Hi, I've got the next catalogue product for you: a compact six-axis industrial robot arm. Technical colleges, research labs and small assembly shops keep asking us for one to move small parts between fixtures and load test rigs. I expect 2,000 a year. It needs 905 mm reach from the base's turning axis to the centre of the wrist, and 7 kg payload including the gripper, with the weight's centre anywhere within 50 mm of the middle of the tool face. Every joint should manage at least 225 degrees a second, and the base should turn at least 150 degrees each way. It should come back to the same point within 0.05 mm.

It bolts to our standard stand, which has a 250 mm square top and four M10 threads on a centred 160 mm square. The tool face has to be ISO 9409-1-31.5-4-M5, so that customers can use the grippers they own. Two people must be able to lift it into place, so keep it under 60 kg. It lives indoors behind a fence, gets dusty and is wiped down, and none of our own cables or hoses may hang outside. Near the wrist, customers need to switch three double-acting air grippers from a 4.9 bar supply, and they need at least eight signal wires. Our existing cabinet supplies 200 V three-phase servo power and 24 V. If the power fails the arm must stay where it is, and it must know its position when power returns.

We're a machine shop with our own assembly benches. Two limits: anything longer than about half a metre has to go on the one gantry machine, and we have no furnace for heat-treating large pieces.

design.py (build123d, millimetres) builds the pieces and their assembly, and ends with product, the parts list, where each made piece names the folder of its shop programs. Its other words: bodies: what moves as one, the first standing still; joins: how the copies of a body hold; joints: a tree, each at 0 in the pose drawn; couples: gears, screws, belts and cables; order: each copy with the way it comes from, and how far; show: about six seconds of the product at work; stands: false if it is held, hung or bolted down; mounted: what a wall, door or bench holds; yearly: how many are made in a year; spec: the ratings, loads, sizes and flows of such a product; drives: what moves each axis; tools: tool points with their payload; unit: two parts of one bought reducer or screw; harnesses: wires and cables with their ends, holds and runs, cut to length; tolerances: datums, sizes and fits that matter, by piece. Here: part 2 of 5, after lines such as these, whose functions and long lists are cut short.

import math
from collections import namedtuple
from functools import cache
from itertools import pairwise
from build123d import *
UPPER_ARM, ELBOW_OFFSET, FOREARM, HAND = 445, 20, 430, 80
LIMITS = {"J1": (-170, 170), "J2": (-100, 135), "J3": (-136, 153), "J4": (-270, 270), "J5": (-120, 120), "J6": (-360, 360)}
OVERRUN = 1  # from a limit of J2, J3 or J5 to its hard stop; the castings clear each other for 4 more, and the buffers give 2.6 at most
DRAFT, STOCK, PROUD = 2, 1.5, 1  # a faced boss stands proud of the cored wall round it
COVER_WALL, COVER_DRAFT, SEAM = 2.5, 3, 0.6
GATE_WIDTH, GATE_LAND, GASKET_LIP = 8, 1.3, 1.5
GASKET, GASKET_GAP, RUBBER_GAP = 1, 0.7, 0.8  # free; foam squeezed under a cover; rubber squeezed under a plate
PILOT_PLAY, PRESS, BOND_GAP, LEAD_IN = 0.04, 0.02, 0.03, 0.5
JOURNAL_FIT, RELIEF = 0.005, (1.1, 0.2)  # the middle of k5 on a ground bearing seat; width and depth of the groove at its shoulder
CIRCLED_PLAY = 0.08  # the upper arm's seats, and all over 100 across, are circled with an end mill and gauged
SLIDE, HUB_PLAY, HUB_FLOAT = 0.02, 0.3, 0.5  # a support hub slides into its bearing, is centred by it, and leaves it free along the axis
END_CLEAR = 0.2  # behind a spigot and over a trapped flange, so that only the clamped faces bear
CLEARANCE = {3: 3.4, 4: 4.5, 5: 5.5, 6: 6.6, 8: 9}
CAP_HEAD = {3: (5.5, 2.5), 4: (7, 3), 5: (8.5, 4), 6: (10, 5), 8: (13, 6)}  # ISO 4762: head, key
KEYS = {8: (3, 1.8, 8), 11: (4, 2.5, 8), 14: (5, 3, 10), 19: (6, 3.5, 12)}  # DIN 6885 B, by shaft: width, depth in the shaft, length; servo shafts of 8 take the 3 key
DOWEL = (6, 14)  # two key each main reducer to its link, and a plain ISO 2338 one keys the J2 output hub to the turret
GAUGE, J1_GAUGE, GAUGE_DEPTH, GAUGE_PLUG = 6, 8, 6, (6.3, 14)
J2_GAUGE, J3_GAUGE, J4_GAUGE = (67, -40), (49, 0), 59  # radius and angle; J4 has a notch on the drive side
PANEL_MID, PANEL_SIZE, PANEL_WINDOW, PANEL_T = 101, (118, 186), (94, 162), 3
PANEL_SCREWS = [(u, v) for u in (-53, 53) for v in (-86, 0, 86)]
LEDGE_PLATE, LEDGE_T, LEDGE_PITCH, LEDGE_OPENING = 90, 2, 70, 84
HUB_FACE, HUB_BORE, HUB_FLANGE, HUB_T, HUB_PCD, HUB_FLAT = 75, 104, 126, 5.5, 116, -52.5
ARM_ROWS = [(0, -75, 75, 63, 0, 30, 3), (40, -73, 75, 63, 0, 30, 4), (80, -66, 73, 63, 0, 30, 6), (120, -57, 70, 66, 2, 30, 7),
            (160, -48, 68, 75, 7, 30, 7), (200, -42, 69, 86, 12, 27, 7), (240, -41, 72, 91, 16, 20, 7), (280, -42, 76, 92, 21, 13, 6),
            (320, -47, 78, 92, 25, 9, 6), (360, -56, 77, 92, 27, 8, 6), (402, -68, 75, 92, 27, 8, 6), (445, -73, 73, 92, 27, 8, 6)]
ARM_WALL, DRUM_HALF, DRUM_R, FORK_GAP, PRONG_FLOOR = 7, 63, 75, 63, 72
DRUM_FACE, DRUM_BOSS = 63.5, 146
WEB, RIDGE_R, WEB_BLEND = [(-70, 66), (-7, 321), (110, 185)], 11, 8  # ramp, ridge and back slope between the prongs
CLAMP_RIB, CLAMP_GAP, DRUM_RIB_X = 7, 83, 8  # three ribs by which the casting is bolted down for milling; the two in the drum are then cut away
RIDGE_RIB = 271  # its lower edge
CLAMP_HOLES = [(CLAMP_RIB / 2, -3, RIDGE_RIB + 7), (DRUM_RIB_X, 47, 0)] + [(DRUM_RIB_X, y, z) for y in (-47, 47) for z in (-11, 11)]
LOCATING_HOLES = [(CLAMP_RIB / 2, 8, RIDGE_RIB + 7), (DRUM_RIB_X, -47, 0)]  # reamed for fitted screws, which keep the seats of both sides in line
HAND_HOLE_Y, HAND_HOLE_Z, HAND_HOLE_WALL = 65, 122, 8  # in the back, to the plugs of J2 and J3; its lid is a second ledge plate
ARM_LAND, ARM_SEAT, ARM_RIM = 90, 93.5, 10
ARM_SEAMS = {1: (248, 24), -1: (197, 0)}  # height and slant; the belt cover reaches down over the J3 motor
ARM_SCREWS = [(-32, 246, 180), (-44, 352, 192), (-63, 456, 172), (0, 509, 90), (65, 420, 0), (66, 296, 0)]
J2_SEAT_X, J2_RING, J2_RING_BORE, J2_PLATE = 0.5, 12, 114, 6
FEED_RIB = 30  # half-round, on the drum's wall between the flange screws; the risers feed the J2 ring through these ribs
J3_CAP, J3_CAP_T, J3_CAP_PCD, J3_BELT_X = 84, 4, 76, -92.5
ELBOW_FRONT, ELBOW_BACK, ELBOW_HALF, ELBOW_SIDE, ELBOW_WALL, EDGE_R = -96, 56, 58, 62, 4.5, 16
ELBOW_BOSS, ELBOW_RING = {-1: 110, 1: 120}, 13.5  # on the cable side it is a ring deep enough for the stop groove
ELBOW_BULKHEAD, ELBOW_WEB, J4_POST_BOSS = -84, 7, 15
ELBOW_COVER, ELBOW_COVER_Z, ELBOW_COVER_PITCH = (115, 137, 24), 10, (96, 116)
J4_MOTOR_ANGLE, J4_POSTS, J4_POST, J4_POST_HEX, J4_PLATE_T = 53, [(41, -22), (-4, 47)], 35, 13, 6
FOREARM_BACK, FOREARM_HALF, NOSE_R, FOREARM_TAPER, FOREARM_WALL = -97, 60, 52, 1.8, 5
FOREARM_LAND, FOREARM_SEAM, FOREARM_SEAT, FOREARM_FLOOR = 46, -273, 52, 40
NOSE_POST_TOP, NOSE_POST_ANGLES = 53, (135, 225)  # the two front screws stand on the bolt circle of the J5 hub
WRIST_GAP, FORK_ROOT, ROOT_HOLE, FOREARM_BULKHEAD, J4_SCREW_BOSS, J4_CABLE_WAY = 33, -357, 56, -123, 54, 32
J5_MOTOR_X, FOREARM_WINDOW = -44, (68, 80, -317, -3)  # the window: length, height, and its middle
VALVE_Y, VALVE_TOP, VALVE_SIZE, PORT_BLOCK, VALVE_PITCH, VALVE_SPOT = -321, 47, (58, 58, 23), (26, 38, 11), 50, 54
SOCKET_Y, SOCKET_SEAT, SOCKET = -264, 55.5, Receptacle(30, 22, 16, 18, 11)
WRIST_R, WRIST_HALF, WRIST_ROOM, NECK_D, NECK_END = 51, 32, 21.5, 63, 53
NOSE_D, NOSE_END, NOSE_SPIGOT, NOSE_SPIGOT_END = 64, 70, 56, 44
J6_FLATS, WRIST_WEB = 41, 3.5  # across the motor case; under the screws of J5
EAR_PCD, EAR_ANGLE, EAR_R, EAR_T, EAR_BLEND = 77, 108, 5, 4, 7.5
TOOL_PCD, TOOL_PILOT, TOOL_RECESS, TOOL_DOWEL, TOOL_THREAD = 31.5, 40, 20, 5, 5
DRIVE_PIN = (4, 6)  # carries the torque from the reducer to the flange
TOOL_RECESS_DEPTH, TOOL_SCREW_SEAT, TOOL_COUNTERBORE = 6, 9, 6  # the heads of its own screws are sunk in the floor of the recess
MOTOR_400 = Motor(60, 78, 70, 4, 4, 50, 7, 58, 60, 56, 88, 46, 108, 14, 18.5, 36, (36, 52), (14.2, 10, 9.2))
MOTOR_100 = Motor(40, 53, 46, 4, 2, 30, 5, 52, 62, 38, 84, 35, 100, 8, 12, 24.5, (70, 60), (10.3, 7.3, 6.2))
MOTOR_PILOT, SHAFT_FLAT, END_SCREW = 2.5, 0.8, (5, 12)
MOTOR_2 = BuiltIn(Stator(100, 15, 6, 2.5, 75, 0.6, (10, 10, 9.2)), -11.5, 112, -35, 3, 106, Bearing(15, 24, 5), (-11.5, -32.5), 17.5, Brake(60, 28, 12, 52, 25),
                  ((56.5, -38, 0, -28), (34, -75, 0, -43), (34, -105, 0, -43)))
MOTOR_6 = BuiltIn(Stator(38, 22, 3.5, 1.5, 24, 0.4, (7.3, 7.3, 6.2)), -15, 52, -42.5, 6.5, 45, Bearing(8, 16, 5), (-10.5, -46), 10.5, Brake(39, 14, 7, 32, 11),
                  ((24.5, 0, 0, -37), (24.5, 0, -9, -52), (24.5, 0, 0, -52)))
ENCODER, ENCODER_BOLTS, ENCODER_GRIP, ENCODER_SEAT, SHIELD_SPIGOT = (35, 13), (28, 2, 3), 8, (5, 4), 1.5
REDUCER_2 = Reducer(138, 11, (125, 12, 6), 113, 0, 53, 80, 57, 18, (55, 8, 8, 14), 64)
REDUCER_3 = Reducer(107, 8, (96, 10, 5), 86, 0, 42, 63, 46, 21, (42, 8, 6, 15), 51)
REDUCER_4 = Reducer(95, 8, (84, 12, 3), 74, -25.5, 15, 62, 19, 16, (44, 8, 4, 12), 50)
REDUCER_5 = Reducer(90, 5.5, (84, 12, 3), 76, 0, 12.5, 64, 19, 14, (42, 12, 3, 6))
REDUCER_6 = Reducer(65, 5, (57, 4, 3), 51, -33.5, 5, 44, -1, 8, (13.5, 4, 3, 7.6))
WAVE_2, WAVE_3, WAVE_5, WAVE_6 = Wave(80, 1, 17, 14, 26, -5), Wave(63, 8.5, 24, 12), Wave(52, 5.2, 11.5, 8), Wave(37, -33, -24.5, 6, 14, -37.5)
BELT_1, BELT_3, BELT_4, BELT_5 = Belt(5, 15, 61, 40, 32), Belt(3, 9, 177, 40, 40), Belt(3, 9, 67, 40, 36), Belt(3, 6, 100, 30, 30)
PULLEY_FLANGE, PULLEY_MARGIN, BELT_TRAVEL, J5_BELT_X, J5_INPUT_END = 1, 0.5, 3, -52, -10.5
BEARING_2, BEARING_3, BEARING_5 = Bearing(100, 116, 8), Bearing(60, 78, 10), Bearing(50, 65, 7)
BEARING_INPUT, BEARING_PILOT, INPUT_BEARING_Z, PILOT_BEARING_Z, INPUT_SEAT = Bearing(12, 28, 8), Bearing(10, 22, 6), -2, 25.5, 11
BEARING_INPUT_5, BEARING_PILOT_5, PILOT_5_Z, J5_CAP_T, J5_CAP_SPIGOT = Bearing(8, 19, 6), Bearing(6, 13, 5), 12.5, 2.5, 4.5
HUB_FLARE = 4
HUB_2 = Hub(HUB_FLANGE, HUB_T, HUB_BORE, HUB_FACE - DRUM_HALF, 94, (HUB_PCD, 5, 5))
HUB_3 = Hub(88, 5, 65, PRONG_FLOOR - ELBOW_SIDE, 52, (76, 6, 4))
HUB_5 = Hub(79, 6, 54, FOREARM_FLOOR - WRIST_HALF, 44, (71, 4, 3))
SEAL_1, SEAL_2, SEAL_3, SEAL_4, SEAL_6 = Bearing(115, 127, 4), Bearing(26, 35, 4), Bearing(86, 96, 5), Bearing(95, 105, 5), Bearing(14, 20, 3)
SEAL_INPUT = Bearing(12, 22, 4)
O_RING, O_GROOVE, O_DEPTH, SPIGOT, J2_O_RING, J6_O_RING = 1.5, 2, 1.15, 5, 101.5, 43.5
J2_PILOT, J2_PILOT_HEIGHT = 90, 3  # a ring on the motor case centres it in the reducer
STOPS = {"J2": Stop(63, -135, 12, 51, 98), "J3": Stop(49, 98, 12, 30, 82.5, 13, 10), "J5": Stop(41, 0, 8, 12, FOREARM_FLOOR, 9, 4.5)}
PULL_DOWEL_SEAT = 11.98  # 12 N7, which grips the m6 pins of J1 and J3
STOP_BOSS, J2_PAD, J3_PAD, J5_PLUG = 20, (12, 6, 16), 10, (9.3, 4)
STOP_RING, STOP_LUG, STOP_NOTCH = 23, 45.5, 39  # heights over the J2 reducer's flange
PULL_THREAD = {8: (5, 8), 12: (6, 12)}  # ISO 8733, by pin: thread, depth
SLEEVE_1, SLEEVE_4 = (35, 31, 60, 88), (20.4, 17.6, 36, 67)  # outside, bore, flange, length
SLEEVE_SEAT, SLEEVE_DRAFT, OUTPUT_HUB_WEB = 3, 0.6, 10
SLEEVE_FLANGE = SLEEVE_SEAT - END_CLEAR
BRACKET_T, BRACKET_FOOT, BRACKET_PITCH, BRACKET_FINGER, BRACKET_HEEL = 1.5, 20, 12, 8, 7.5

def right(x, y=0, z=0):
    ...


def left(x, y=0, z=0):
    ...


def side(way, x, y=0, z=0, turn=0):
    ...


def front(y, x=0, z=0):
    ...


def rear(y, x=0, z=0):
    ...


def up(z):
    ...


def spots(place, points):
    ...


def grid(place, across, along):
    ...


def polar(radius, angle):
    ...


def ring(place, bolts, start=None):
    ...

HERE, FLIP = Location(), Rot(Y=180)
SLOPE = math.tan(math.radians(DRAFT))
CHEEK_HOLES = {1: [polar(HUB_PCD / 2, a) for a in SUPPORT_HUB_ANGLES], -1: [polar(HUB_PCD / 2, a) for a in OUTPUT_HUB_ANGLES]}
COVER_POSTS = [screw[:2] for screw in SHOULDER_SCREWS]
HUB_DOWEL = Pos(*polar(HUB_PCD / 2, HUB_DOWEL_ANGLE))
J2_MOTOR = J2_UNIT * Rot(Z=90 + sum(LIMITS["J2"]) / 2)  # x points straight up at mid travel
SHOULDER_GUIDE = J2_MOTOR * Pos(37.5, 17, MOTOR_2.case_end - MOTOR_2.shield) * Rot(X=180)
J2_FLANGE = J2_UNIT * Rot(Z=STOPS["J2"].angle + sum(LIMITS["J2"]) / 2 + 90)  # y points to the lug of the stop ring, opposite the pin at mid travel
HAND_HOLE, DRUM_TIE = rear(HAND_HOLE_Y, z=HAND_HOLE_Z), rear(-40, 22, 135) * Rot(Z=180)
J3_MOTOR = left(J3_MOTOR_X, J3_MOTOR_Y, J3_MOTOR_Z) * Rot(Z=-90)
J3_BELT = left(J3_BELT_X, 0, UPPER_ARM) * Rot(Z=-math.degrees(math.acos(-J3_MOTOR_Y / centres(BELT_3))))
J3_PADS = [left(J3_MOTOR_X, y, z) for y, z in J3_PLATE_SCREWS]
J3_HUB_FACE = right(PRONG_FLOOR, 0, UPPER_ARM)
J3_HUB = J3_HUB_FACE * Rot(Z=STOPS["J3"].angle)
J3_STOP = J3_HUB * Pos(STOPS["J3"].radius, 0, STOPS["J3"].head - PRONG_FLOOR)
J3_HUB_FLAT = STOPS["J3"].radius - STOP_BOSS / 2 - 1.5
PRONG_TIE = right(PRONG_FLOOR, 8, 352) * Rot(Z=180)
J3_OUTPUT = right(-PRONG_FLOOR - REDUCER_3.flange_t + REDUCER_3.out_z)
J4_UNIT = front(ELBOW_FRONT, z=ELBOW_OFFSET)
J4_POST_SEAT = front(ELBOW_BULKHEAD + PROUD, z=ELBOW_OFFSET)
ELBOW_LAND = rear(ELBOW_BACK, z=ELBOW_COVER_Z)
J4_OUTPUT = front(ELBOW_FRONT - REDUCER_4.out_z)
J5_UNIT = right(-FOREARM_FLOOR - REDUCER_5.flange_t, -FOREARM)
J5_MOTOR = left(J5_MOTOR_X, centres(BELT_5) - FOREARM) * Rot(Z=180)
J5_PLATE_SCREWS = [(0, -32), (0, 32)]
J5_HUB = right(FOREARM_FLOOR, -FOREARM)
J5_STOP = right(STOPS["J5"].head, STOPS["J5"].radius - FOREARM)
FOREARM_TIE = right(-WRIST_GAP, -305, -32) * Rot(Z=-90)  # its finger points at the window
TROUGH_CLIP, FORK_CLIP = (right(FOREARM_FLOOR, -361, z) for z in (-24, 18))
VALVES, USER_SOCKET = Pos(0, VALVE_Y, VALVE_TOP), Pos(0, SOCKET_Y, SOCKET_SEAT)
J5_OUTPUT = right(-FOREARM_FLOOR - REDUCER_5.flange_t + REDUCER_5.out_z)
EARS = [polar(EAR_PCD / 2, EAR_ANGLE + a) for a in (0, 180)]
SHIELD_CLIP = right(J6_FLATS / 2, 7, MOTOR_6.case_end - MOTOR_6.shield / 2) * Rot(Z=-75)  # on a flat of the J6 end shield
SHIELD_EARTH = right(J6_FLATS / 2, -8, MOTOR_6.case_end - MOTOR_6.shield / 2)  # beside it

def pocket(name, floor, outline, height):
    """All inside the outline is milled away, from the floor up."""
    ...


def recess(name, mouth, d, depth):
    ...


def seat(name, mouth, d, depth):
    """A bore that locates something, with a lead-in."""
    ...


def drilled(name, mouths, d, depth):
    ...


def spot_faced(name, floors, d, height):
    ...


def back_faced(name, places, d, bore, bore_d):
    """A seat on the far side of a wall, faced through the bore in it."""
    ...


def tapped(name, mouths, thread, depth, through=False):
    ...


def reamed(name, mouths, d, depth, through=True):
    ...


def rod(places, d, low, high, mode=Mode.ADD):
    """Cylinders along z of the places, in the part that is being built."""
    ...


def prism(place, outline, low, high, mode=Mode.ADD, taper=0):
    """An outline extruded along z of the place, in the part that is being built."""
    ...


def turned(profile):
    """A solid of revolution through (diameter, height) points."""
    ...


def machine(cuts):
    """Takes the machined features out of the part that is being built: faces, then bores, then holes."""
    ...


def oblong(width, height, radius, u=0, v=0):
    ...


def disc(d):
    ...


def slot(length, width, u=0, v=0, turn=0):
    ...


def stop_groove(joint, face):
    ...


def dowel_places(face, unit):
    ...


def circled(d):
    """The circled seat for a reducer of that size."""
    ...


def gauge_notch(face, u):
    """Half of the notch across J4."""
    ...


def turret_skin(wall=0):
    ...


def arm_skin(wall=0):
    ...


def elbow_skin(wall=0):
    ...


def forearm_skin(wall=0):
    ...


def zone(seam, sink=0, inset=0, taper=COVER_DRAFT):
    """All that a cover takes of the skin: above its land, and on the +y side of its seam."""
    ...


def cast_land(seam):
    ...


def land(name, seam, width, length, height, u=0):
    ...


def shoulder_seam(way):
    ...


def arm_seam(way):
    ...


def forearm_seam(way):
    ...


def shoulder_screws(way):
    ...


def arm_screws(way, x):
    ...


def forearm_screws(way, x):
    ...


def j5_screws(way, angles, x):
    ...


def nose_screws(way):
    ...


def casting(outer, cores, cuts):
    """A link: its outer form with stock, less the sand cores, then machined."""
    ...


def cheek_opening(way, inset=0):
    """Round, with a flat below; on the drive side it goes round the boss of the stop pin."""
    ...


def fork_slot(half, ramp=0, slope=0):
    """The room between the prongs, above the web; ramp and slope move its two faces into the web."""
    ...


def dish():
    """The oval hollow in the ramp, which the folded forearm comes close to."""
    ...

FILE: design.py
def prong_opening(way):
    """The opening under an arm cover, with a lug for each of its screws."""
    rows = [row for row in ARM_ROWS if row[0] >= 200]
    fore, aft = [(y0 + ARM_RIM + max(0, 91 - half), z) for z, y0, _, half, *_ in rows], [(y1 - ARM_RIM - max(0, 91 - half), z) for z, _, y1, half, *_ in rows]
    height, slant = ARM_SEAMS[way]
    with BuildSketch() as outline:
        with BuildLine():
            Line(fore[0], aft[0])
            Spline(*aft)
            ThreePointArc(aft[-1], (0, UPPER_ARM + aft[-1][0]), fore[-1])
            Spline(*fore[::-1])
        make_face()
        with Locations(Pos(0, height + 6) * Rot(Z=slant)):
            Rectangle(400, 200, align=(Align.CENTER, Align.MAX), mode=Mode.SUBTRACT)
        with Locations(*[Pos(y, z) * Rot(Z=turn) * Pos(8, 0) for y, z, turn in ARM_SCREWS]):
            SlotCenterToCenter(16, 11, mode=Mode.SUBTRACT)
    return outline.sketch


@cache
def upper_arm_outer():
    with BuildPart() as arm:
        add(arm_skin())
        for way in (1, -1):
            add(cast_land(arm_seam(way)), mode=Mode.SUBTRACT)
            prism(side(way, DRUM_FACE), disc(DRUM_BOSS), -5, STOCK, taper=3)
    return arm.part


@cache
def upper_arm_cores():
    axis = right(0)
    feed_ribs = [place for place in ring(J2_FLANGE, (2 * DRUM_R, REDUCER_2.bolts[1])) if place.position.Z < DRUM_R / 2]
    with BuildPart() as hollow:
        add(arm_skin(ARM_WALL))
        split(bisect_by=Plane.XY.offset(WEB[1][1] - 18), keep=Keep.BOTTOM)
        for way in (1, -1):
            add(zone(arm_seam(way), ARM_WALL + 1, -ARM_WALL), mode=Mode.SUBTRACT)
            prism(axis, prong_opening(way), *sorted((way * 66, way * 125)))
        add(fork_slot(PRONG_FLOOR + 1, 7, 5), mode=Mode.SUBTRACT)
        prism(axis, oblong(90, 40, 2, 5, RIDGE_RIB + 20), -CLAMP_RIB / 2, CLAMP_RIB / 2, Mode.SUBTRACT)
        rod(J3_PADS, 14, -8, 1, Mode.SUBTRACT)
        prism(J3_MOTOR, oblong(MOTOR_400.square + 2 + BELT_TRAVEL, MOTOR_400.square + 2, 8), -MOTOR_400.flange - MOTOR_400.bolt - 0.7, 0)
        prism(J3_STOP, oblong(STOP_BOSS + 10, STOP_BOSS + 10, 4, 5), PRONG_FLOOR - STOPS["J3"].head, 0, Mode.SUBTRACT)
        prism(DRUM_TIE, oblong(BRACKET_FOOT + 4, 14, 3), -12, 0, Mode.SUBTRACT)
        prism(HAND_HOLE, oblong(LEDGE_PLATE + 12, LEDGE_PLATE + 12, 16), -HAND_HOLE_WALL, 10, Mode.SUBTRACT)
        rod(HAND_HOLE, LEDGE_OPENING, -HAND_HOLE_WALL - 1, 0)
        prism(HAND_HOLE, oblong(LEDGE_PLATE + 2, LEDGE_PLATE + 2, 11), 0, 30)
        rod(axis, 2 * DRUM_R - 2, -80, J2_SEAT_X + J2_RING, Mode.SUBTRACT)
        rod(axis, 2 * DRUM_R + 2, DRUM_HALF - 12, 80, Mode.SUBTRACT)
        rod(feed_ribs, FEED_RIB, -DRUM_HALF, -J2_PLATE, Mode.SUBTRACT)
        rod(axis, REDUCER_2.flange - 2 * STOCK, -95, J2_SEAT_X - STOCK)
        rod(axis, J2_RING_BORE - 2 * STOCK, -20, 20)
        for turn in (0, 180):
            prism(axis * Rot(Z=turn), oblong(20, 38, 4, CLAMP_GAP / 2 + 10), DRUM_RIB_X - CLAMP_RIB, DRUM_RIB_X, Mode.SUBTRACT)
        rod(axis, BEARING_2.outside - 8, 20, 95)
    with BuildPart() as between:
        add(fork_slot(FORK_GAP))
        add(dish())
        for way, d in ((1, HUB_3.pilot), (-1, REDUCER_3.body)):
            rod(side(way, 0, 0, UPPER_ARM), d - 2 * STOCK, 0, PRONG_FLOOR + 1)
    return [hollow.part, between.part]


def upper_arm_clamp_holes():
    return [drilled("clamping screws", [right(*hole) for hole in CLAMP_HOLES], CLEARANCE[6], CLAMP_RIB), reamed("fitted screws", [right(*hole) for hole in LOCATING_HOLES], 6, CLAMP_RIB)]


def upper_arm_last_cuts():
    return [recess("room for the J2 motor", left(J2_SEAT_X), J2_RING_BORE, J2_RING + 0.5)]


def upper_arm_cuts():
    wall, gear = PRONG_FLOOR - FORK_GAP, left(-PRONG_FLOOR, 0, UPPER_ARM)
    with BuildSketch() as hub_face:
        Circle(REDUCER_3.flange / 2 + 1.5)
        split(bisect_by=Plane.YZ.offset(J3_HUB_FLAT + 1), keep=Keep.BOTTOM)
        fillet(hub_face.vertices().group_by(Axis.X)[-1], 11)
    cuts = []
    for way in (1, -1):
        cuts += [
            land("cover land", arm_seam(way), 300, 350, 26, 40 * way),
            tapped("cover screws", arm_screws(way, ARM_LAND - GASKET_GAP), 4, 9),
            pocket("drum face", side(way, DRUM_FACE), disc(2 * DRUM_R + 22), 3),
        ]
    return cuts + [
        recess("way in for the reducer", left(-DRUM_FACE), REDUCER_2.flange + 1, 44),
        seat("J2 reducer", left(44 - DRUM_FACE), circled(REDUCER_2.flange), DRUM_FACE - 44 + J2_SEAT_X),
        tapped("J2 flange screws", flange_holes(J2_FLANGE * up(-J2_PLATE), REDUCER_2), 6, J2_RING, True),
        pocket("J3 reducer face", gear, disc(REDUCER_3.flange + 3), 3),
        seat("J3 reducer", gear, circled(REDUCER_3.body), wall + 1),
        tapped("J3 flange screws", ring(gear, REDUCER_3.bolts), 5, wall, True),
        spot_faced("motor plate pads", J3_PADS, 16, 2),
        tapped("motor plate screws", J3_PADS, 5, 8),
        seat("J2 bearing", right(DRUM_FACE), BEARING_2.outside + CIRCLED_PLAY, BEARING_2.width + DRUM_FACE - DRUM_HALF),
        recess("J2 gauge hole", right(DRUM_FACE, *polar(*J2_GAUGE)), GAUGE, GAUGE_DEPTH),
        pocket("J3 hub face", J3_HUB, hub_face.sketch, 3),
        seat("J3 hub", J3_HUB, HUB_3.pilot, wall + 1),
        tapped("J3 hub screws", ring(J3_HUB, HUB_3.bolts), 4, wall, True),
        reamed("J3 stop pin", [J3_STOP], PULL_DOWEL_SEAT, STOPS["J3"].head - FORK_GAP),
        reamed("J3 gauge hole", spots(J3_HUB_FACE, [polar(*J3_GAUGE)]), GAUGE, wall),
        tapped("drum tie screws", grid(DRUM_TIE, BRACKET_PITCH, 0), 3, 5.5),
        tapped("hand hole screws", grid(HAND_HOLE, LEDGE_PITCH, LEDGE_PITCH), 4, HAND_HOLE_WALL, True),
        pocket("tie plate seat", PRONG_TIE, oblong(30, 100, 11, 0, 38), 3),
        tapped("tie plate screws", grid(PRONG_TIE, BRACKET_PITCH, 0), 3, 5.5),
    ]


def make_upper_arm():
    return casting(upper_arm_outer(), upper_arm_cores(), upper_arm_clamp_holes() + upper_arm_cuts() + upper_arm_last_cuts())


# ---------------------------------------------------------------- Elbow housing
def between_ends(front_y, back_y):
    with Locations((0, (front_y + back_y) / 2, 0)):
        Box(300, back_y - front_y, 300, mode=Mode.INTERSECT)


@cache
def elbow_housing_outer():
    with BuildPart() as housing:
        add(elbow_skin())
        for way in (1, -1):
            prism(side(way, ELBOW_SIDE), disc(ELBOW_BOSS[way] + 1), -8, STOCK, taper=3)
        between_ends(ELBOW_FRONT - STOCK, ELBOW_BACK + STOCK)
    return housing.part


@cache
def elbow_housing_cores():
    with BuildPart() as core:
        add(elbow_skin(ELBOW_WALL))
        between_ends(ELBOW_BULKHEAD, ELBOW_BACK + 15)
        for place, turn in zip(grid(ELBOW_LAND, *ELBOW_COVER_PITCH), (225, 135, -45, 45)):
            prism(place * Rot(Z=turn), slot(10, 10, 5), -10, STOCK, Mode.SUBTRACT)
        rod(spots(J4_POST_SEAT, J4_POSTS), J4_POST_BOSS, -STOCK, PROUD + 1, Mode.SUBTRACT)
        rod(J3_OUTPUT, SEAL_3.outside + 6, -40, ELBOW_WEB + 1, Mode.SUBTRACT)
        rod(right(ELBOW_SIDE), ELBOW_BOSS[1], -ELBOW_RING, 0, Mode.SUBTRACT)
        rod(right(ELBOW_SIDE), BEARING_3.outside - 5, -20, 25)
        rod(J4_UNIT, REDUCER_4.body - 2 * STOCK, -20, 15)
    with BuildPart() as cup:
        rod(J3_OUTPUT, REDUCER_3.body - 3, -55, -4.5)
    return [core.part, cup.part]


def elbow_housing_cuts():
    gear, support, web = left(-ELBOW_SIDE), right(ELBOW_SIDE), J3_OUTPUT * up(ELBOW_WEB)
    output, wall = J3_OUTPUT * FLIP, ELBOW_BULKHEAD - ELBOW_FRONT
    return [
        pocket("drive side", gear, disc(ELBOW_BOSS[-1] + 20), 3),
        recess("room for the reducer", gear, REDUCER_3.body + 2, ELBOW_SIDE + J3_OUTPUT.position.X - 3),
        seat("J3 seal", gear, SEAL_3.outside, SEAL_3.width),
        seat("J3 output", output * up(3), REDUCER_3.out_d, 3),
        drilled("J3 output screws", ring(output, REDUCER_3.out_bolts), CLEARANCE[6], ELBOW_WEB + 1),
        reamed("J3 dowels", dowel_places(output, REDUCER_3), DOWEL[0], ELBOW_WEB + 1),
        tapped("bracket screws", grid(output, BRACKET_PITCH, 0), 3, ELBOW_WEB + 1, True),
        pocket("cable side", support, disc(ELBOW_BOSS[1] + 20), 3),
        seat("J3 bearing", support, BEARING_3.outside - PRESS, BEARING_3.width),
        pocket("screw face", web, disc(60), 2),
        stop_groove("J3", support),
        reamed("J3 gauge hole", spots(support, [polar(*J3_GAUGE)]), GAUGE, GAUGE_DEPTH, False),
        pocket("front face", J4_UNIT, oblong(140, 150, 11), 3),
        seat("J4 reducer", J4_UNIT, REDUCER_4.body, wall + 1),
        tapped("J4 flange screws", ring(J4_UNIT, REDUCER_4.bolts), 3, 9),
        back_faced("motor post seats", spots(J4_POST_SEAT, J4_POSTS), J4_POST_BOSS + 1, J4_UNIT, REDUCER_4.body),
        tapped("motor posts", spots(J4_UNIT, J4_POSTS), 4, wall + PROUD, True),
        gauge_notch(J4_UNIT, -J4_GAUGE),
        pocket("cover land", ELBOW_LAND, oblong(140, 170, 11), 3),
        tapped("cover screws", grid(ELBOW_LAND, *ELBOW_COVER_PITCH), 3, 6.5),
    ]


def make_elbow_housing():
    return casting(elbow_housing_outer(), elbow_housing_cores(), elbow_housing_cuts())


# ---------------------------------------------------------------- Forearm
@cache
def forearm_outer():
    with BuildPart() as forearm:
        add(forearm_skin())
        between_ends(-500, FOREARM_BACK + STOCK)
        for way in (1, -1):
            add(cast_land(forearm_seam(way)), mode=Mode.SUBTRACT)
            prism(side(way, FOREARM_FLOOR, -FOREARM), slot(60, HUB_5.flange - 3, 30), STOCK, 10, Mode.SUBTRACT, -DRAFT)
    return forearm.part

@cache
def forearm_cores():
    with BuildPart() as hollow:
        add(forearm_skin(FOREARM_WALL))
        between_ends(FORK_ROOT + FOREARM_WALL, FOREARM_BULKHEAD + PROUD)
        rod(front(FOREARM_BULKHEAD), J4_SCREW_BOSS, -PROUD - 1, STOCK, Mode.SUBTRACT)
        for way in (1, -1):
            add(zone(forearm_seam(way), FOREARM_LAND - WRIST_GAP, -FOREARM_WALL), mode=Mode.SUBTRACT)
        prism(VALVES, oblong(80, VALVE_SIZE[1] + 10, 3), 0, 15, Mode.SUBTRACT)
        prism(right(0, *FOREARM_WINDOW[2:]), oblong(*FOREARM_WINDOW[:2], 6), 20, 70)
        prism(J5_MOTOR, oblong(MOTOR_100.square + 10, MOTOR_100.square + 3, 4, 2), -20, 30)
        rod(front(FORK_ROOT), ROOT_HOLE, -10, 0)
        rod(J4_OUTPUT, J4_CABLE_WAY - 2 * STOCK, -10, 20)
        rod(J4_OUTPUT, REDUCER_4.flange, -35, -7.5)
        rod(J4_OUTPUT, REDUCER_4.out_d - 2 * STOCK, -10, -STOCK)
    with BuildPart() as between:
        with Locations((0, FORK_ROOT, 0)):
            Box(2 * WRIST_GAP, 145, 150, align=(Align.CENTER, Align.MAX, Align.CENTER))
        rod(right(0, -FOREARM), HUB_5.pilot - 2 * STOCK, -60, 60)
    return [hollow.part, between.part]


def forearm_cuts():
    back, output = rear(FOREARM_BACK), J4_OUTPUT * FLIP
    wall, web, gear = FOREARM_FLOOR - WRIST_GAP, J4_OUTPUT.position.Y - FOREARM_BULKHEAD, left(-FOREARM_FLOOR, -FOREARM)
    cuts = []
    for way in (1, -1):
        cuts += [land("cover land", forearm_seam(way), 150, 225, 16), tapped("cover screws", forearm_screws(way, FOREARM_LAND - GASKET_GAP), 3, 7)]
    return cuts + [
        pocket("J5 reducer face", gear, disc(REDUCER_5.flange + 1), 6),
        seat("J5 reducer", gear, REDUCER_5.body, wall + 1),
        tapped("J5 flange screws", ring(gear, REDUCER_5.bolts, 0), 3, wall, True),
        pocket("motor plate seat", J5_MOTOR, oblong(58, 82, 11), 6),
        tapped("motor plate screws", spots(J5_MOTOR, J5_PLATE_SCREWS), 4, -J5_MOTOR_X - WRIST_GAP, True),
        tapped("bracket screws", grid(FOREARM_TIE * up(WRIST_GAP + J5_MOTOR_X) * FLIP, BRACKET_PITCH, 0), 3, -J5_MOTOR_X - WRIST_GAP, True),
        pocket("hub face and cable trough", J5_HUB, slot(85, HUB_5.flange + 1, 42.5), 6),
        seat("J5 hub", J5_HUB, HUB_5.pilot, wall + 1),
        tapped("hub and clip screws", [*ring(J5_HUB, HUB_5.bolts), TROUGH_CLIP, FORK_CLIP], 3, wall, True),
        reamed("J5 stop pin", [J5_STOP], STOPS["J5"].pin, wall),
        pocket("back face", back, oblong(144, 150, 11), 3),
        recess("room for the flange", back, REDUCER_4.flange + 3, 11.5),
        seat("J4 seal", back, SEAL_4.outside, SEAL_4.width + 1),
        recess("room for the reducer", back, REDUCER_4.body + 2, 15),
        seat("J4 output", output * up(3), REDUCER_4.out_d, 3),
        seat("sleeve flange", output, SLEEVE_4[2], SLEEVE_SEAT),
        recess("cable way", output, J4_CABLE_WAY, web + STOCK + 0.5),
        back_faced("screw face", [rear(FOREARM_BULKHEAD)], J4_SCREW_BOSS + 1, output, J4_CABLE_WAY),
        drilled("J4 output screws", ring(output, REDUCER_4.out_bolts), CLEARANCE[4], web),
        reamed("J4 dowels", dowel_places(output, REDUCER_4), DOWEL[0], web - LEAD_IN, False),
        gauge_notch(back, J4_GAUGE),
        pocket("port window", VALVES * up(-1), oblong(PORT_BLOCK[0] + 0.6, PORT_BLOCK[1] + 0.6, 4.3), 12),
        spot_faced("valve screw seats", grid(Pos(0, VALVE_Y, VALVE_SPOT), 0, VALVE_PITCH), 7, 4),
        drilled("valve screws", grid(Pos(0, VALVE_Y, VALVE_SPOT), 0, VALVE_PITCH), CLEARANCE[3], VALVE_SPOT - VALVE_TOP),
        pocket("socket seat", USER_SOCKET, oblong(SOCKET.flange + 1, SOCKET.flange + 1, 4.5), 4),
        recess("socket hole", USER_SOCKET, SOCKET.back_d + 0.5, 11),
        tapped("socket screws", grid(USER_SOCKET, SOCKET.pitch, SOCKET.pitch), 3, 6, True),
    ]


def make_forearm():
    return casting(forearm_outer(), forearm_cores(), forearm_cuts())


# ---------------------------------------------------------------- Wrist housing
def eared(d, blend):
    """The nose's section with its two ears."""
    with BuildSketch() as outline:
        Circle(d / 2)
        SlotCenterToCenter(EAR_PCD, 2 * EAR_R, rotation=EAR_ANGLE)
        fillet([v for v in outline.vertices() if abs(math.hypot(v.X, v.Y) - d / 2) < 0.01 and abs(v.Y) > 5], blend)
    return outline.sketch


@cache
def wrist_housing_outer():
    with BuildPart() as wrist:
        for way in (1, -1):
            prism(side(way, 0), disc(2 * WRIST_R + 1), 0, WRIST_HALF + STOCK, taper=DRAFT)
        prism(front(0), eared(NECK_D + 1, EAR_BLEND), 15, NECK_END + STOCK, taper=0.8)
    return wrist.part


@cache
def wrist_housing_cores():
    with BuildPart() as core:
        rod(right(0), 2 * WRIST_R - 11, -WRIST_ROOM, WRIST_ROOM)
        fillet(core.edges().filter_by(GeomType.CIRCLE), 3)
        rod(front(0), NOSE_SPIGOT - 2 * STOCK, 35, NECK_END + 20)
        rod(right(0), BEARING_5.outside - 6, 0, WRIST_HALF + 20)
        prism(front(0), oblong(20, 28, 2, MOTOR_6.sockets[0][0] - 9), -31, 40)  # the way in for the motor's sockets
    return [core.part]


def wrist_housing_cuts():
    gear, support, neck = left(-WRIST_HALF), right(WRIST_HALF), front(-NECK_END)
    return [
        pocket("drive side", gear, disc(130), 3),
        seat("J5 output", gear, REDUCER_5.out_d, WRIST_HALF + J5_OUTPUT.position.X),
        drilled("J5 output screws", ring(J5_OUTPUT * FLIP, REDUCER_5.out_bolts), CLEARANCE[3], 6),
        pocket("cable side", support, disc(130), 3),
        seat("J5 bearing", support, BEARING_5.outside - PRESS, BEARING_5.width),
        spot_faced("screw face", [J5_OUTPUT * up(WRIST_WEB)], 50, 3),
        stop_groove("J5", support),
        pocket("neck face", neck, disc(110), 3),
        seat("J6 housing", neck, NOSE_SPIGOT, 19),
        tapped("ear screws", spots(neck, EARS), 4, 9.5),
    ]


def make_wrist_housing():
    return casting(wrist_housing_outer(), wrist_housing_cores(), wrist_housing_cuts())


# ---------------------------------------------------------------- Covers and gaskets
Shell = namedtuple("Shell", "outer room holes land pads", defaults=([],))


def cover_shell(skin, lining, seam, screws, thread, sunk=(), on_posts=False):
    """A cover cut from the skin. Screws at its rim sit in scallops, on posts or on bosses that reach down to the land; the others in cups.
    A pad under each boss passes the gasket, so that the screw clamps solid and the squeeze is set."""
    scallop = CAP_HEAD[thread][0] + 1.2
    height = Plane(seam).to_local_coords(screws[0].position).Z
    with BuildPart() as outer:
        add(skin)
        add(zone(seam, 0, SEAM), mode=Mode.INTERSECT)
        for screw in screws:
            prism(screw, slot(20, scallop, 10), 0, 30, Mode.SUBTRACT, -2)
        for screw in sunk:
            prism(screw, disc(scallop), 0, 10, Mode.SUBTRACT, -2)
    with BuildPart() as room:
        add(lining)
        add(zone(seam, 0, SEAM + COVER_WALL), mode=Mode.INTERSECT)
        for screw in screws:
            prism(screw, slot(20, scallop + 3.4, 10), -COVER_WALL if on_posts else -height - 1, 32, Mode.SUBTRACT, -2)
        for screw in sunk:
            prism(screw, disc(scallop + 3.4), -COVER_WALL, 10, Mode.SUBTRACT, -2)
    low, hole = -height - (0 if on_posts else GASKET_GAP), CLEARANCE[thread]
    pin = turned([(0, low), (hole - low * SLOPE, low), (hole, 0), (0, 0)])
    pads = [] if on_posts else [screw * turned([(0, low), (hole + 2.2, low), (hole + 2.3, -height), (0, -height)]) for screw in screws]
    return Shell(outer.part, room.solids().sort_by(SortBy.VOLUME)[-1], [screw * pin for screw in (*screws, *sunk)], seam, pads)


def with_gate_land(shell, rim):
    """A small flat on a rounded rim, where the gate is clipped off; y of the place points outward."""
    with BuildPart() as outer:
        add(shell.outer)
        prism(rim, oblong(GATE_WIDTH + 1, 1.6, 0.2, 0, -0.8), 0, GATE_LAND)
    return shell._replace(outer=outer.part)


@cache
def shoulder_shell(way):
    return cover_shell(turret_skin(), turret_skin(COVER_WALL), shoulder_seam(way), shoulder_screws(way), 4, on_posts=True)


@cache
def arm_shell(way):
    shell = cover_shell(arm_skin(), arm_skin(COVER_WALL), arm_seam(way), arm_screws(way, ARM_SEAT), 4)
    return with_gate_land(shell, right(ARM_LAND, 0, shell.outer.bounding_box().max.Z + 0.1)) if way > 0 else shell


@cache
def forearm_shell():
    return cover_shell(forearm_skin(), forearm_skin(COVER_WALL), forearm_seam(1), forearm_screws(1, FOREARM_SEAT), 3, nose_screws(1))


def elbow_dome(wall=0):
    width, height, depth = ELBOW_COVER
    with BuildPart() as dome:
        prism(HERE, oblong(width - 2 * wall, height - 2 * wall, EDGE_R + 1 - wall), -1, depth - wall, taper=10)
        fillet(dome.faces().sort_by(Axis.Z)[-1].edges(), 12 - wall)
    return dome.part


@cache
def elbow_shell():
    screws = [place * Rot(Z=turn) for place, turn in zip(grid(up(COVER_WALL), *ELBOW_COVER_PITCH), (225, 135, -45, 45))]
    shell = cover_shell(elbow_dome(), elbow_dome(COVER_WALL), Pos(0, -100), screws, 3)
    return with_gate_land(shell, Pos(0, shell.outer.bounding_box().min.Y - 0.1) * Rot(Z=180))


def cover(shell):
    with BuildPart() as moulding:
        add([shell.outer, *shell.pads])
        add([shell.room, *shell.holes], mode=Mode.SUBTRACT)
    return moulding.part


def make_left_shoulder_cover():
    return cover(shoulder_shell(1))


def make_right_shoulder_cover():
    with BuildPart() as moulding:
        mirror(make_left_shoulder_cover(), about=Plane.YZ)
    return moulding.part


def make_arm_cable_cover():
    return cover(arm_shell(1))


def make_arm_belt_cover():
    return cover(arm_shell(-1))


def make_forearm_cover():
    return cover(forearm_shell())


def make_elbow_cover():
    return cover(elbow_shell())


def gasket(shell):  # the shape of the cover's rim
    def footprint(solid):
        return (shell.land.inverse() * solid).faces().filter_by(Plane.XY).sort_by(Axis.Z)[0]

    with BuildPart() as sheet:
        prism(HERE, footprint(shell.outer), 0, GASKET)
        for opening in (Face(footprint(shell.room).outer_wire().offset_2d(-GASKET_LIP)), *map(footprint, shell.pads)):
            prism(HERE, opening, -1, 2, Mode.SUBTRACT)
    return sheet.part


def make_shoulder_gasket():
    return gasket(shoulder_shell(1))


def make_arm_cable_gasket():
    return gasket(arm_shell(1))


def make_arm_belt_gasket():
    return gasket(arm_shell(-1))


def make_forearm_gasket():
    return gasket(forearm_shell())


def make_elbow_gasket():
    return gasket(elbow_shell())


def make_panel_gasket():
    with BuildPart() as sheet:
        prism(HERE, oblong(*PANEL_SIZE, 7), 0, GASKET)
        prism(HERE, oblong(*PANEL_WINDOW, 10), -1, 2, Mode.SUBTRACT)
        rod(spots(HERE, PANEL_SCREWS), CLEARANCE[4], -1, 2, Mode.SUBTRACT)
    return sheet.part


def make_ledge_gasket():
    with BuildPart() as sheet:
        prism(HERE, ledge_plate().outline, 0, GASKET)
        rod(HERE, LEDGE_OPENING - 2, -1, 2, Mode.SUBTRACT)
    return sheet.part


# ---------------------------------------------------------------- Turned pieces: (diameter, height) up the outside, and up the inside
def steps(low, *lengths, inside=False):
    """A stepped outline from (diameter, end) pairs, with a lead-in chamfer on every outer corner."""
    way, points = (-1 if inside else 1), []
    for k, (d, high) in enumerate(lengths):
        before, after = (way * (d - lengths[j][0]) if 0 <= j < len(lengths) else 9 for j in (k - 1, k + 1))
        eased = d - 2 * way * LEAD_IN
        points += [(eased, low), (d, low + LEAD_IN)] if before > 2 and d else [(d, low)]
        points += [(d, high - LEAD_IN), (eased, high)] if after > 2 and d else [(d, high)]
        low = high
    return points


Lathe = namedtuple("Lathe", "outside inside groove ground", defaults=(None, ()))  # ground: the diameters that are ground, each with its band


def ground_seats(form):
    """Diameter, start and end of each ground seat, and the start of the relief at its shoulder."""
    return [(d, low, high, low if form.outside[k - 1][0] > d else high - RELIEF[0])
            for k, ((d, low), (next_d, high)) in enumerate(pairwise(form.outside)) if d == next_d and d in form.ground]


def lathe_piece(form, cuts=()):
    inside = form.inside or [(0, form.outside[0][1]), (0, form.outside[-1][1])]
    with BuildPart() as piece:
        add(turned(form.outside + inside[::-1]))
        if form.groove:  # for an O-ring
            d, z = form.groove
            add(turned([(d - 2 * O_DEPTH, z - O_GROOVE / 2), (d + 1, z - O_GROOVE / 2), (d + 1, z + O_GROOVE / 2), (d - 2 * O_DEPTH, z + O_GROOVE / 2)]), mode=Mode.SUBTRACT)
        for d, _, _, z in ground_seats(form):
            add(turned([(d - 2 * RELIEF[1], z), (d + 1, z), (d + 1, z + RELIEF[0]), (d - 2 * RELIEF[1], z + RELIEF[0])]), mode=Mode.SUBTRACT)
        machine(cuts)
    return piece.part


def cheek_hub_cuts(way):
    top = up(HUB_T)
    with BuildSketch() as waste:
        Circle(HUB_FLANGE / 2 + 24)
        add(cheek_opening(way, 0.4), mode=Mode.SUBTRACT)
    return [
        pocket("outline of the flange", up(-0.5), waste.sketch, HUB_T + 1),
        *[reamed("hub dowel", [top * HUB_DOWEL], DOWEL[0] + SLIDE, HUB_T)] * (way < 0),
        drilled("flange screws", spots(top, CHEEK_HOLES[way]), CLEARANCE[5], HUB_T),
        tapped("cover posts", spots(top, COVER_POSTS), 4, HUB_T, True),
    ]


OUTPUT_HUB_FACE = -HUB_FACE - J2_SEAT_X + J2_PLATE + REDUCER_2.out_z
J2_OUTPUT_HUB = Lathe(
    steps(OUTPUT_HUB_FACE - 3, (REDUCER_2.out_d + 10, OUTPUT_HUB_FACE + 1.5), (HUB_BORE - CIRCLED_PLAY, 0), (HUB_FLANGE, HUB_T)),
    steps(OUTPUT_HUB_FACE - 3, (REDUCER_2.out_d, OUTPUT_HUB_FACE), (25, OUTPUT_HUB_FACE + OUTPUT_HUB_WEB), (74, HUB_T), inside=True))


def j2_output_hub_cuts():
    web = up(OUTPUT_HUB_FACE + OUTPUT_HUB_WEB)
    return cheek_hub_cuts(-1) + [
        drilled("output screws", ring(web, REDUCER_2.out_bolts), CLEARANCE[8], OUTPUT_HUB_WEB),
        reamed("J2 dowels", dowel_places(web, REDUCER_2), DOWEL[0], OUTPUT_HUB_WEB),
    ]


def make_j2_output_hub():
    return lathe_piece(J2_OUTPUT_HUB, j2_output_hub_cuts())


def support_hub(hub, bearing):
    """A hollow journal opposite a reducer; the harness runs through it, and its mouth is flared."""
    low = -hub.pilot_l - bearing.width
    return Lathe(steps(low, (bearing.bore - SLIDE, HUB_FLOAT - hub.pilot_l), (hub.pilot - HUB_PLAY, 0), (hub.flange, hub.flange_t)),
                 [*steps(low, (hub.bore, 0), inside=True)[:2], (hub.bore, hub.flange_t - HUB_FLARE), (hub.bore + 2 * HUB_FLARE, hub.flange_t)])


def support_hub_cuts(hub):
    flat = [pocket("flat that passes the stop boss", up(-0.5), oblong(24, 80, 11, J3_HUB_FLAT + 12), hub.flange_t + 1)] if hub is HUB_3 else []
    return flat + [drilled("flange screws", ring(up(hub.flange_t), hub.bolts), CLEARANCE[hub.bolts[2]], hub.flange_t)]


def make_j2_support_hub():
    return lathe_piece(support_hub(HUB_2, BEARING_2), cheek_hub_cuts(1))


def make_j3_support_hub():
    return lathe_piece(support_hub(HUB_3, BEARING_3), support_hub_cuts(HUB_3))


def make_j5_support_hub():
    return lathe_piece(support_hub(HUB_5, BEARING_5), support_hub_cuts(HUB_5))


def built_in_socket(motor, k):
    """The socket of the stator (0), the brake (1) or the encoder (2)."""
    radius, angle, aside, z = motor.sockets[k]
    return Rot(Z=angle) * right(radius, aside, z)


def shield_back(motor):
    return motor.case_end - motor.shield


def brake_back(motor):
    return shield_back(motor) - motor.brake.length


def shield_screws(motor, z):
    return ring(up(z) * Rot(X=180), (motor.shield_pcd, 4), 45 if motor is MOTOR_6 else 60)


def brake_screws(motor, z):
    return ring(up(z) * Rot(X=180), (motor.brake.pcd, 3))


def encoder_screws(z):
    return ring(up(z) * Rot(X=180), ENCODER_BOLTS)


def case_bore(motor, seal, face):
    """From the end shield to the reducer: the stator's seat, the bearing's with its shoulder, and the seal's."""
    stator, bearing, z = motor.stator, motor.bearing, motor.bearing_z[0]
    winding = [(stator.d - 2 * stator.rim + 1, z)] * (motor.seat < z)
    return [(stator.d + BOND_GAP, motor.seat), *winding, (bearing.outside + BOND_GAP, z + bearing.width), (bearing.outside - 2, z + bearing.width + 1), (seal.outside, face)]


def case_cuts(motor):
    radius, angle, _, z = motor.sockets[0]
    depth = z + motor.stator.plug[1] / 2 + 2 - motor.case_end
    return [
        pocket("notch for the stator's socket", Rot(Z=angle) * up(motor.case_end + depth) * Rot(X=180), oblong(24, motor.stator.plug[0] + 4, 4.5, radius - 4), depth),
        tapped("end shield screws", shield_screws(motor, motor.case_end), 3, 7),
    ]


# Its flange lies under the reducer's, in the same bore of the drum, and leads the motor's heat into the casting.
J2_MOTOR_CASE = Lathe(
    steps(MOTOR_2.case_end, (MOTOR_2.case_d, -J2_PLATE), (REDUCER_2.flange - PILOT_PLAY, 0), (J2_PILOT - SLIDE, J2_PILOT_HEIGHT)),
    steps(MOTOR_2.case_end, *case_bore(MOTOR_2, SEAL_2, 0), (WAVE_2.room + 2, J2_PILOT_HEIGHT), inside=True))


def j2_motor_case_cuts():
    stator = MOTOR_2.stator
    return case_cuts(MOTOR_2) + [
        pocket("room for the end winding", up(MOTOR_2.seat + stator.head + 1) * FLIP, disc(stator.d - 2 * stator.rim + 1) - disc(stator.bore - 23), stator.head + 1),
        drilled("flange screws", flange_holes(J2_MOTOR.inverse() * J2_FLANGE, REDUCER_2), CLEARANCE[6], J2_PLATE),
    ]


def make_j2_motor_case():
    return lathe_piece(J2_MOTOR_CASE, j2_motor_case_cuts())


def end_shield(motor):
    """The rear bearing floats in it."""
    z, top, inner = motor.bearing_z[1], motor.bearing_z[1] + motor.bearing.width, motor.case_end + SHIELD_SPIGOT
    boss = [(motor.bearing.outside + 8, top)] * (top > inner)
    return Lathe(steps(shield_back(motor), (motor.case_d, motor.case_end), (motor.stator.d - SLIDE, inner), *boss),
                 steps(shield_back(motor), (motor.bearing.outside - 2, z - HUB_FLOAT), (motor.bearing.outside + SLIDE, top), inside=True))


def end_shield_cuts(motor):
    back, plate = shield_back(motor), motor.shield + SHIELD_SPIGOT
    cuts = [drilled("end shield screws", shield_screws(motor, back), CLEARANCE[3], motor.shield), tapped("brake screws", brake_screws(motor, back), 3, plate, True)]
    if motor is MOTOR_2:
        return cuts + [tapped("cable guide screws", grid(J2_MOTOR.inverse() * SHOULDER_GUIDE, BRACKET_PITCH, 0), 3, plate, True)]
    flats = [pocket("flat", side(way, J6_FLATS / 2, 0, motor.case_end), oblong(70, 40, 11), 6) for way in (1, -1)]
    return cuts + flats + [tapped("clip post", [SHIELD_CLIP], 3, 6), tapped("earth screw", [SHIELD_EARTH], 3, 7)]


def make_j2_end_shield():
    return lathe_piece(end_shield(MOTOR_2), end_shield_cuts(MOTOR_2))


def make_j6_end_shield():
    return lathe_piece(end_shield(MOTOR_6), end_shield_cuts(MOTOR_6))


def rotor_shaft(motor, tip_d, tip):
    """Seats for encoder, brake, bearing, rotor, bearing and wave generator."""
    (fore, aft), journal = motor.bearing_z, motor.bearing.bore + JOURNAL_FIT
    tail = {ENCODER_SEAT[0]: brake_back(motor) + 1, motor.brake.bore - 2: shield_back(motor) - 8}
    return Lathe(steps(brake_back(motor) - ENCODER_SEAT[1], *tail.items(), (motor.brake.bore, aft - 1), (journal, aft + motor.bearing.width),
                       (motor.rotor_seat, fore), (journal, fore + motor.bearing.width + 1), (tip_d, tip)), None, ground={journal: "js5", tip_d: "h6"})


J2_BORE_END, J2_SHAFT_SHORT = WAVE_2.high - 3, 0.5  # the shaft stops short of the wave generator's end wall, so that the hub bears on the spacer
J2_SHAFT_END, J6_SHAFT_END = J2_BORE_END - J2_SHAFT_SHORT, WAVE_6.high - REDUCER_6.back
J2_SHAFT, J6_SHAFT = rotor_shaft(MOTOR_2, WAVE_2.bore, J2_SHAFT_END), rotor_shaft(MOTOR_6, WAVE_6.bore, J6_SHAFT_END)


def shaft_flat(name, d, low, high):
    return pocket(f"flat for the {name}", right(d / 2 - SHAFT_FLAT, 0, (low + high) / 2), oblong(24, high - low, min(5, (high - low) / 2 - 0.5)), 2)


def keyway(d, end):
    width, depth, length = KEYS[d]
    return pocket("keyway", right(d / 2 - depth, 0, end), slot(2 * length, width, turn=90), depth + 0.5)


def brake_flat(motor):
    return shaft_flat("brake", motor.brake.bore, shield_back(motor) - 8.5, shield_back(motor))


def j2_shaft_cuts():
    return [keyway(WAVE_2.bore, J2_SHAFT_END), brake_flat(MOTOR_2), tapped("end screw", [up(J2_SHAFT_END)], END_SCREW[0], 10.5)]


def j6_shaft_cuts():
    return [shaft_flat("wave generator", WAVE_6.bore, WAVE_6.hub_end - REDUCER_6.back, J6_SHAFT_END + 1), brake_flat(MOTOR_6)]


def make_j2_rotor_shaft():
    return lathe_piece(J2_SHAFT, j2_shaft_cuts())


def make_j6_rotor_shaft():
    return lathe_piece(J6_SHAFT, j6_shaft_cuts())


# Through it the end screw clamps the front bearing's inner ring, which so takes the wave generator's thrust both ways.
SPACER_BORE, SPACER_ENDS = MOTOR_2.bearing.bore + 0.1, (MOTOR_2.bearing_z[0] + MOTOR_2.bearing.width, WAVE_2.hub_end)
J2_BEARING_SPACER = Lathe([(MOTOR_2.rotor_seat, z) for z in SPACER_ENDS],
                          [*steps(SPACER_ENDS[0], (SPACER_BORE, SPACER_ENDS[1]), inside=True)[:2], (SPACER_BORE, SPACER_ENDS[1])])


def make_j2_bearing_spacer():
    return lathe_piece(J2_BEARING_SPACER)


# It lies in the ring between the J2 reducer and the drum, centred on the one and held by all twelve flange screws; the stop pin runs where its lug is milled away.
J2_STOP_RING = Lathe(steps(0, (REDUCER_2.flange - 0.3, STOP_LUG)), steps(0, (REDUCER_2.body + PILOT_PLAY, STOP_LUG), inside=True))
LUG_HALF = 180 - (LIMITS["J2"][1] - LIMITS["J2"][0]) / 2 - OVERRUN - math.degrees(math.asin((STOPS["J2"].pin / 2 + J2_PAD[1]) / STOPS["J2"].radius))
LUG_ENDS = [Rot(Z=90 + way * LUG_HALF) * Pos(STOPS["J2"].radius, way * J2_PAD[1] / 2, STOP_LUG - J2_PAD[2]) for way in (1, -1)]


def j2_flange_holes(place, in_lug):
    holes = flange_holes(place * up(STOP_NOTCH if in_lug else STOP_RING), REDUCER_2)
    return [hole for k, hole in enumerate(holes) if (k in (2, 3, 4)) == in_lug]


def j2_stop_ring_cuts():
    return [
        *[pocket("track of the pin", Rot(Z=90 + way * LUG_HALF) * up(STOP_RING), oblong(170, 84, 11, 0, way * 42), STOP_LUG - STOP_RING) for way in (1, -1)],
        *[spot_faced("seat of a screw", [hole], 17, STOP_LUG - STOP_NOTCH) for hole in j2_flange_holes(HERE, True)],
        *[drilled("flange screws", j2_flange_holes(HERE, in_lug), CLEARANCE[6], depth) for in_lug, depth in ((False, STOP_RING), (True, STOP_NOTCH))],
    ]


def make_j2_stop_ring():
    return lathe_piece(J2_STOP_RING, j2_stop_ring_cuts())


def pull_thread(d):
    return tapped("pull thread", [FLIP], *PULL_THREAD[d])


def make_pull_dowel(d, length):
    """Its tapped end, on z = 0, faces the cover."""
    return lathe_piece(Lathe(steps(0, (d + PRESS, length)), None), [pull_thread(d)])


def make_j2_stop_pin():
    return make_pull_dowel(STOPS["J2"].pin, STOPS["J2"].length)


INPUT_COLLAR, INPUT_SEAL_Z = INPUT_BEARING_Z + BEARING_INPUT.width, INPUT_BEARING_Z - SEAL_INPUT.width - 0.5
J3_INPUT_CAP = Lathe(
    steps(INPUT_SEAL_Z, (34, -J3_CAP_T), (J3_CAP, 0), (WAVE_3.room - PILOT_PLAY, INPUT_COLLAR)),
    steps(INPUT_SEAL_Z, (SEAL_INPUT.outside, INPUT_BEARING_Z), (BEARING_INPUT.outside + BOND_GAP, INPUT_COLLAR), inside=True),
    (WAVE_3.room, SPIGOT / 2))
J3_CAP_BOLTS = (J3_CAP_PCD, 4, 3)


def j3_input_cap_cuts():
    return [drilled("cap screws", ring(up(-J3_CAP_T) * FLIP, J3_CAP_BOLTS), CLEARANCE[3], J3_CAP_T)]


def make_j3_input_cap():
    return lathe_piece(J3_INPUT_CAP, j3_input_cap_cuts())


INPUT_BELT_Z = J3_BELT_X + PRONG_FLOOR + REDUCER_3.flange_t
INPUT_END = INPUT_BELT_Z - BELT_3.width / 2 - PULLEY_MARGIN - PULLEY_FLANGE
J3_INPUT = J3_BELT * up(INPUT_BELT_Z) * Rot(X=180)
INPUT_SHOULDER = INPUT_BELT_Z + BELT_3.width / 2 + PULLEY_MARGIN
J3_JOURNALS, J5_JOURNALS = ([bearing.bore + JOURNAL_FIT for bearing in pair] for pair in ((BEARING_INPUT, BEARING_PILOT), (BEARING_INPUT_5, BEARING_PILOT_5)))
# The keyway lies below the seal's lip, which a cone leads onto its hardened land.
J3_INPUT_SHAFT = Lathe(
    [*steps(INPUT_END, (INPUT_SEAT, INPUT_SHOULDER))[:2], (INPUT_SEAT, INPUT_SHOULDER),
     *steps(INPUT_SHOULDER + 1, (J3_JOURNALS[0], INPUT_COLLAR), (15, WAVE_3.low), (WAVE_3.bore, PILOT_BEARING_Z),
            (J3_JOURNALS[1], PILOT_BEARING_Z + BEARING_PILOT.width))[1:]], None, ground={**dict.fromkeys(J3_JOURNALS, "js5"), WAVE_3.bore: "h6"})


def j3_input_shaft_cuts():
    return [keyway(INPUT_SEAT, INPUT_END), shaft_flat("wave generator", WAVE_3.bore, WAVE_3.low, WAVE_3.low + 20)]

def make_j3_input_shaft():
    return lathe_piece(J3_INPUT_SHAFT, j3_input_shaft_cuts())


J5_COLLAR = BEARING_INPUT_5.width - J5_CAP_T
J5_INPUT_CAP = Lathe(
    steps(-J5_CAP_T, (REDUCER_5.flange - 0.3, 0), (WAVE_5.room - PILOT_PLAY, J5_CAP_SPIGOT)),
    steps(-J5_CAP_T, (BEARING_INPUT_5.outside + BOND_GAP, J5_COLLAR), (BEARING_INPUT_5.outside - 2, J5_CAP_SPIGOT), inside=True),
    (WAVE_5.room, 2))
J5_INPUT_SHAFT = Lathe(steps(J5_INPUT_END, (J5_JOURNALS[0], J5_COLLAR), (10, WAVE_5.low), (WAVE_5.bore, PILOT_5_Z),
                             (J5_JOURNALS[1], PILOT_5_Z + BEARING_PILOT_5.width)), None, ground={**dict.fromkeys(J5_JOURNALS, "js5"), WAVE_5.bore: "h6"})
J5_CAP_FACE = J5_CAP_T - J5_UNIT.position.X


def j5_input_cap_cuts():
    return [
        drilled("flange screws", flange_holes(up(-J5_CAP_T) * FLIP, REDUCER_5), CLEARANCE[3], J5_CAP_T),
        tapped("cover posts", [J5_UNIT.inverse() * post for post in j5_screws(-1, NOSE_POST_ANGLES, J5_CAP_FACE)], 3, J5_CAP_T, True),
    ]


def j5_input_shaft_cuts():
    return [keyway(WAVE_5.bore, J5_INPUT_END), shaft_flat("wave generator", WAVE_5.bore, WAVE_5.low, WAVE_5.low + 14)]


def make_j5_input_cap():
    return lathe_piece(J5_INPUT_CAP, j5_input_cap_cuts())


def make_j5_input_shaft():
    return lathe_piece(J5_INPUT_SHAFT, j5_input_shaft_cuts())


# The nose round the reducer, and behind it the motor's case, with two flats between the walls of the wrist
NOSE_FACE = -REDUCER_6.back
EAR_LOW, SPIGOT_LOW = (NOSE_FACE + s - NOSE_END for s in (NECK_END, NOSE_SPIGOT_END))
J6_HOUSING = Lathe(
    [*steps(MOTOR_6.case_end, (MOTOR_6.case_d, -2), (NOSE_SPIGOT - 1, SPIGOT_LOW), (NOSE_SPIGOT - PILOT_PLAY, EAR_LOW))[:-2], (NOSE_SPIGOT - PILOT_PLAY, EAR_LOW),
     (EAR_PCD + 11, EAR_LOW), (EAR_PCD + 11, EAR_LOW + EAR_T), (NOSE_D, EAR_LOW + EAR_T), *steps(EAR_LOW, (NOSE_D, NOSE_FACE))[2:]],
    steps(MOTOR_6.case_end, *case_bore(MOTOR_6, SEAL_6, -END_CLEAR), (REDUCER_6.body, NOSE_FACE), inside=True),
    (NOSE_SPIGOT, (SPIGOT_LOW + EAR_LOW) / 2))


def j6_housing_cuts():
    with BuildSketch() as waste:
        Circle(EAR_PCD / 2 + 24)
        add(eared(NOSE_D + 0.4, EAR_BLEND), mode=Mode.SUBTRACT)
    return [
        pocket("ears", up(EAR_LOW - 0.5), waste.sketch, EAR_T + 1),
        drilled("ear screws", spots(up(EAR_LOW + EAR_T), EARS), CLEARANCE[4], EAR_T),
        tapped("ring screws", ring(up(NOSE_FACE), REDUCER_6.bolts), 3, 7),
        *[pocket("flat", up(-2) * FLIP, oblong(24, 70, 11, way * (J6_FLATS / 2 + 12)), -2 - MOTOR_6.case_end) for way in (1, -1)],
        *case_cuts(MOTOR_6),
    ]


def make_j6_housing():
    return lathe_piece(J6_HOUSING, j6_housing_cuts())


TOOL_BACK = NOSE_END + REDUCER_6.out_z - HAND
TOOL_SPIGOT = (20, 1.5)
TOOL_SPIGOT_END = TOOL_BACK - TOOL_SPIGOT[1] + END_CLEAR
TOOL_SCREWS = ring(up(-TOOL_SCREW_SEAT), REDUCER_6.out_bolts)
TOOL_FLANGE = Lathe(
    steps(TOOL_SPIGOT_END, (TOOL_SPIGOT[0] - PILOT_PLAY, TOOL_BACK), (REDUCER_6.out_d, -4), (TOOL_PILOT - PRESS, 0)),
    steps(TOOL_SPIGOT_END, (0, -TOOL_RECESS_DEPTH), (TOOL_RECESS, 0), inside=True))


def tool_flange_cuts():
    return [
        tapped("tool screws", ring(HERE, (TOOL_PCD, 4)), TOOL_THREAD, -TOOL_BACK, True),
        reamed("tool dowel", [Pos(TOOL_PCD / 2, 0)], TOOL_DOWEL, 7, False),
        reamed("drive pin", [Pos(-TOOL_PCD / 2, 0, TOOL_BACK) * FLIP], DRIVE_PIN[0], DRIVE_PIN[1] / 2, False),
        spot_faced("counterbores", TOOL_SCREWS, TOOL_COUNTERBORE, TOOL_SCREW_SEAT - TOOL_RECESS_DEPTH),
        drilled("own screws", TOOL_SCREWS, CLEARANCE[3], -TOOL_SPIGOT_END - TOOL_SCREW_SEAT),
    ]


def make_tool_flange():
    return lathe_piece(TOOL_FLANGE, tool_flange_cuts())


def sleeve(outside, bore, flange, length):
    """Lines a bore that turns round the harness; both mouths are eased. Its flange is trapped between the reducer's output and the link."""
    top = SLEEVE_FLANGE
    tip, taper = top - length, 2 * length * math.tan(math.radians(SLEEVE_DRAFT))
    throat = [(0, tip + LEAD_IN), (bore - taper, tip + LEAD_IN)]
    outer = turned([*throat, (bore - taper + 2 * LEAD_IN, tip), (outside - taper, tip), (outside, 0), (flange - 0.3, 0), (flange - 0.3, top), (0, top)])
    return Shell(outer, turned([*throat, (bore, top - 1.5), (bore + top, top), (0, top)]), [], HERE)
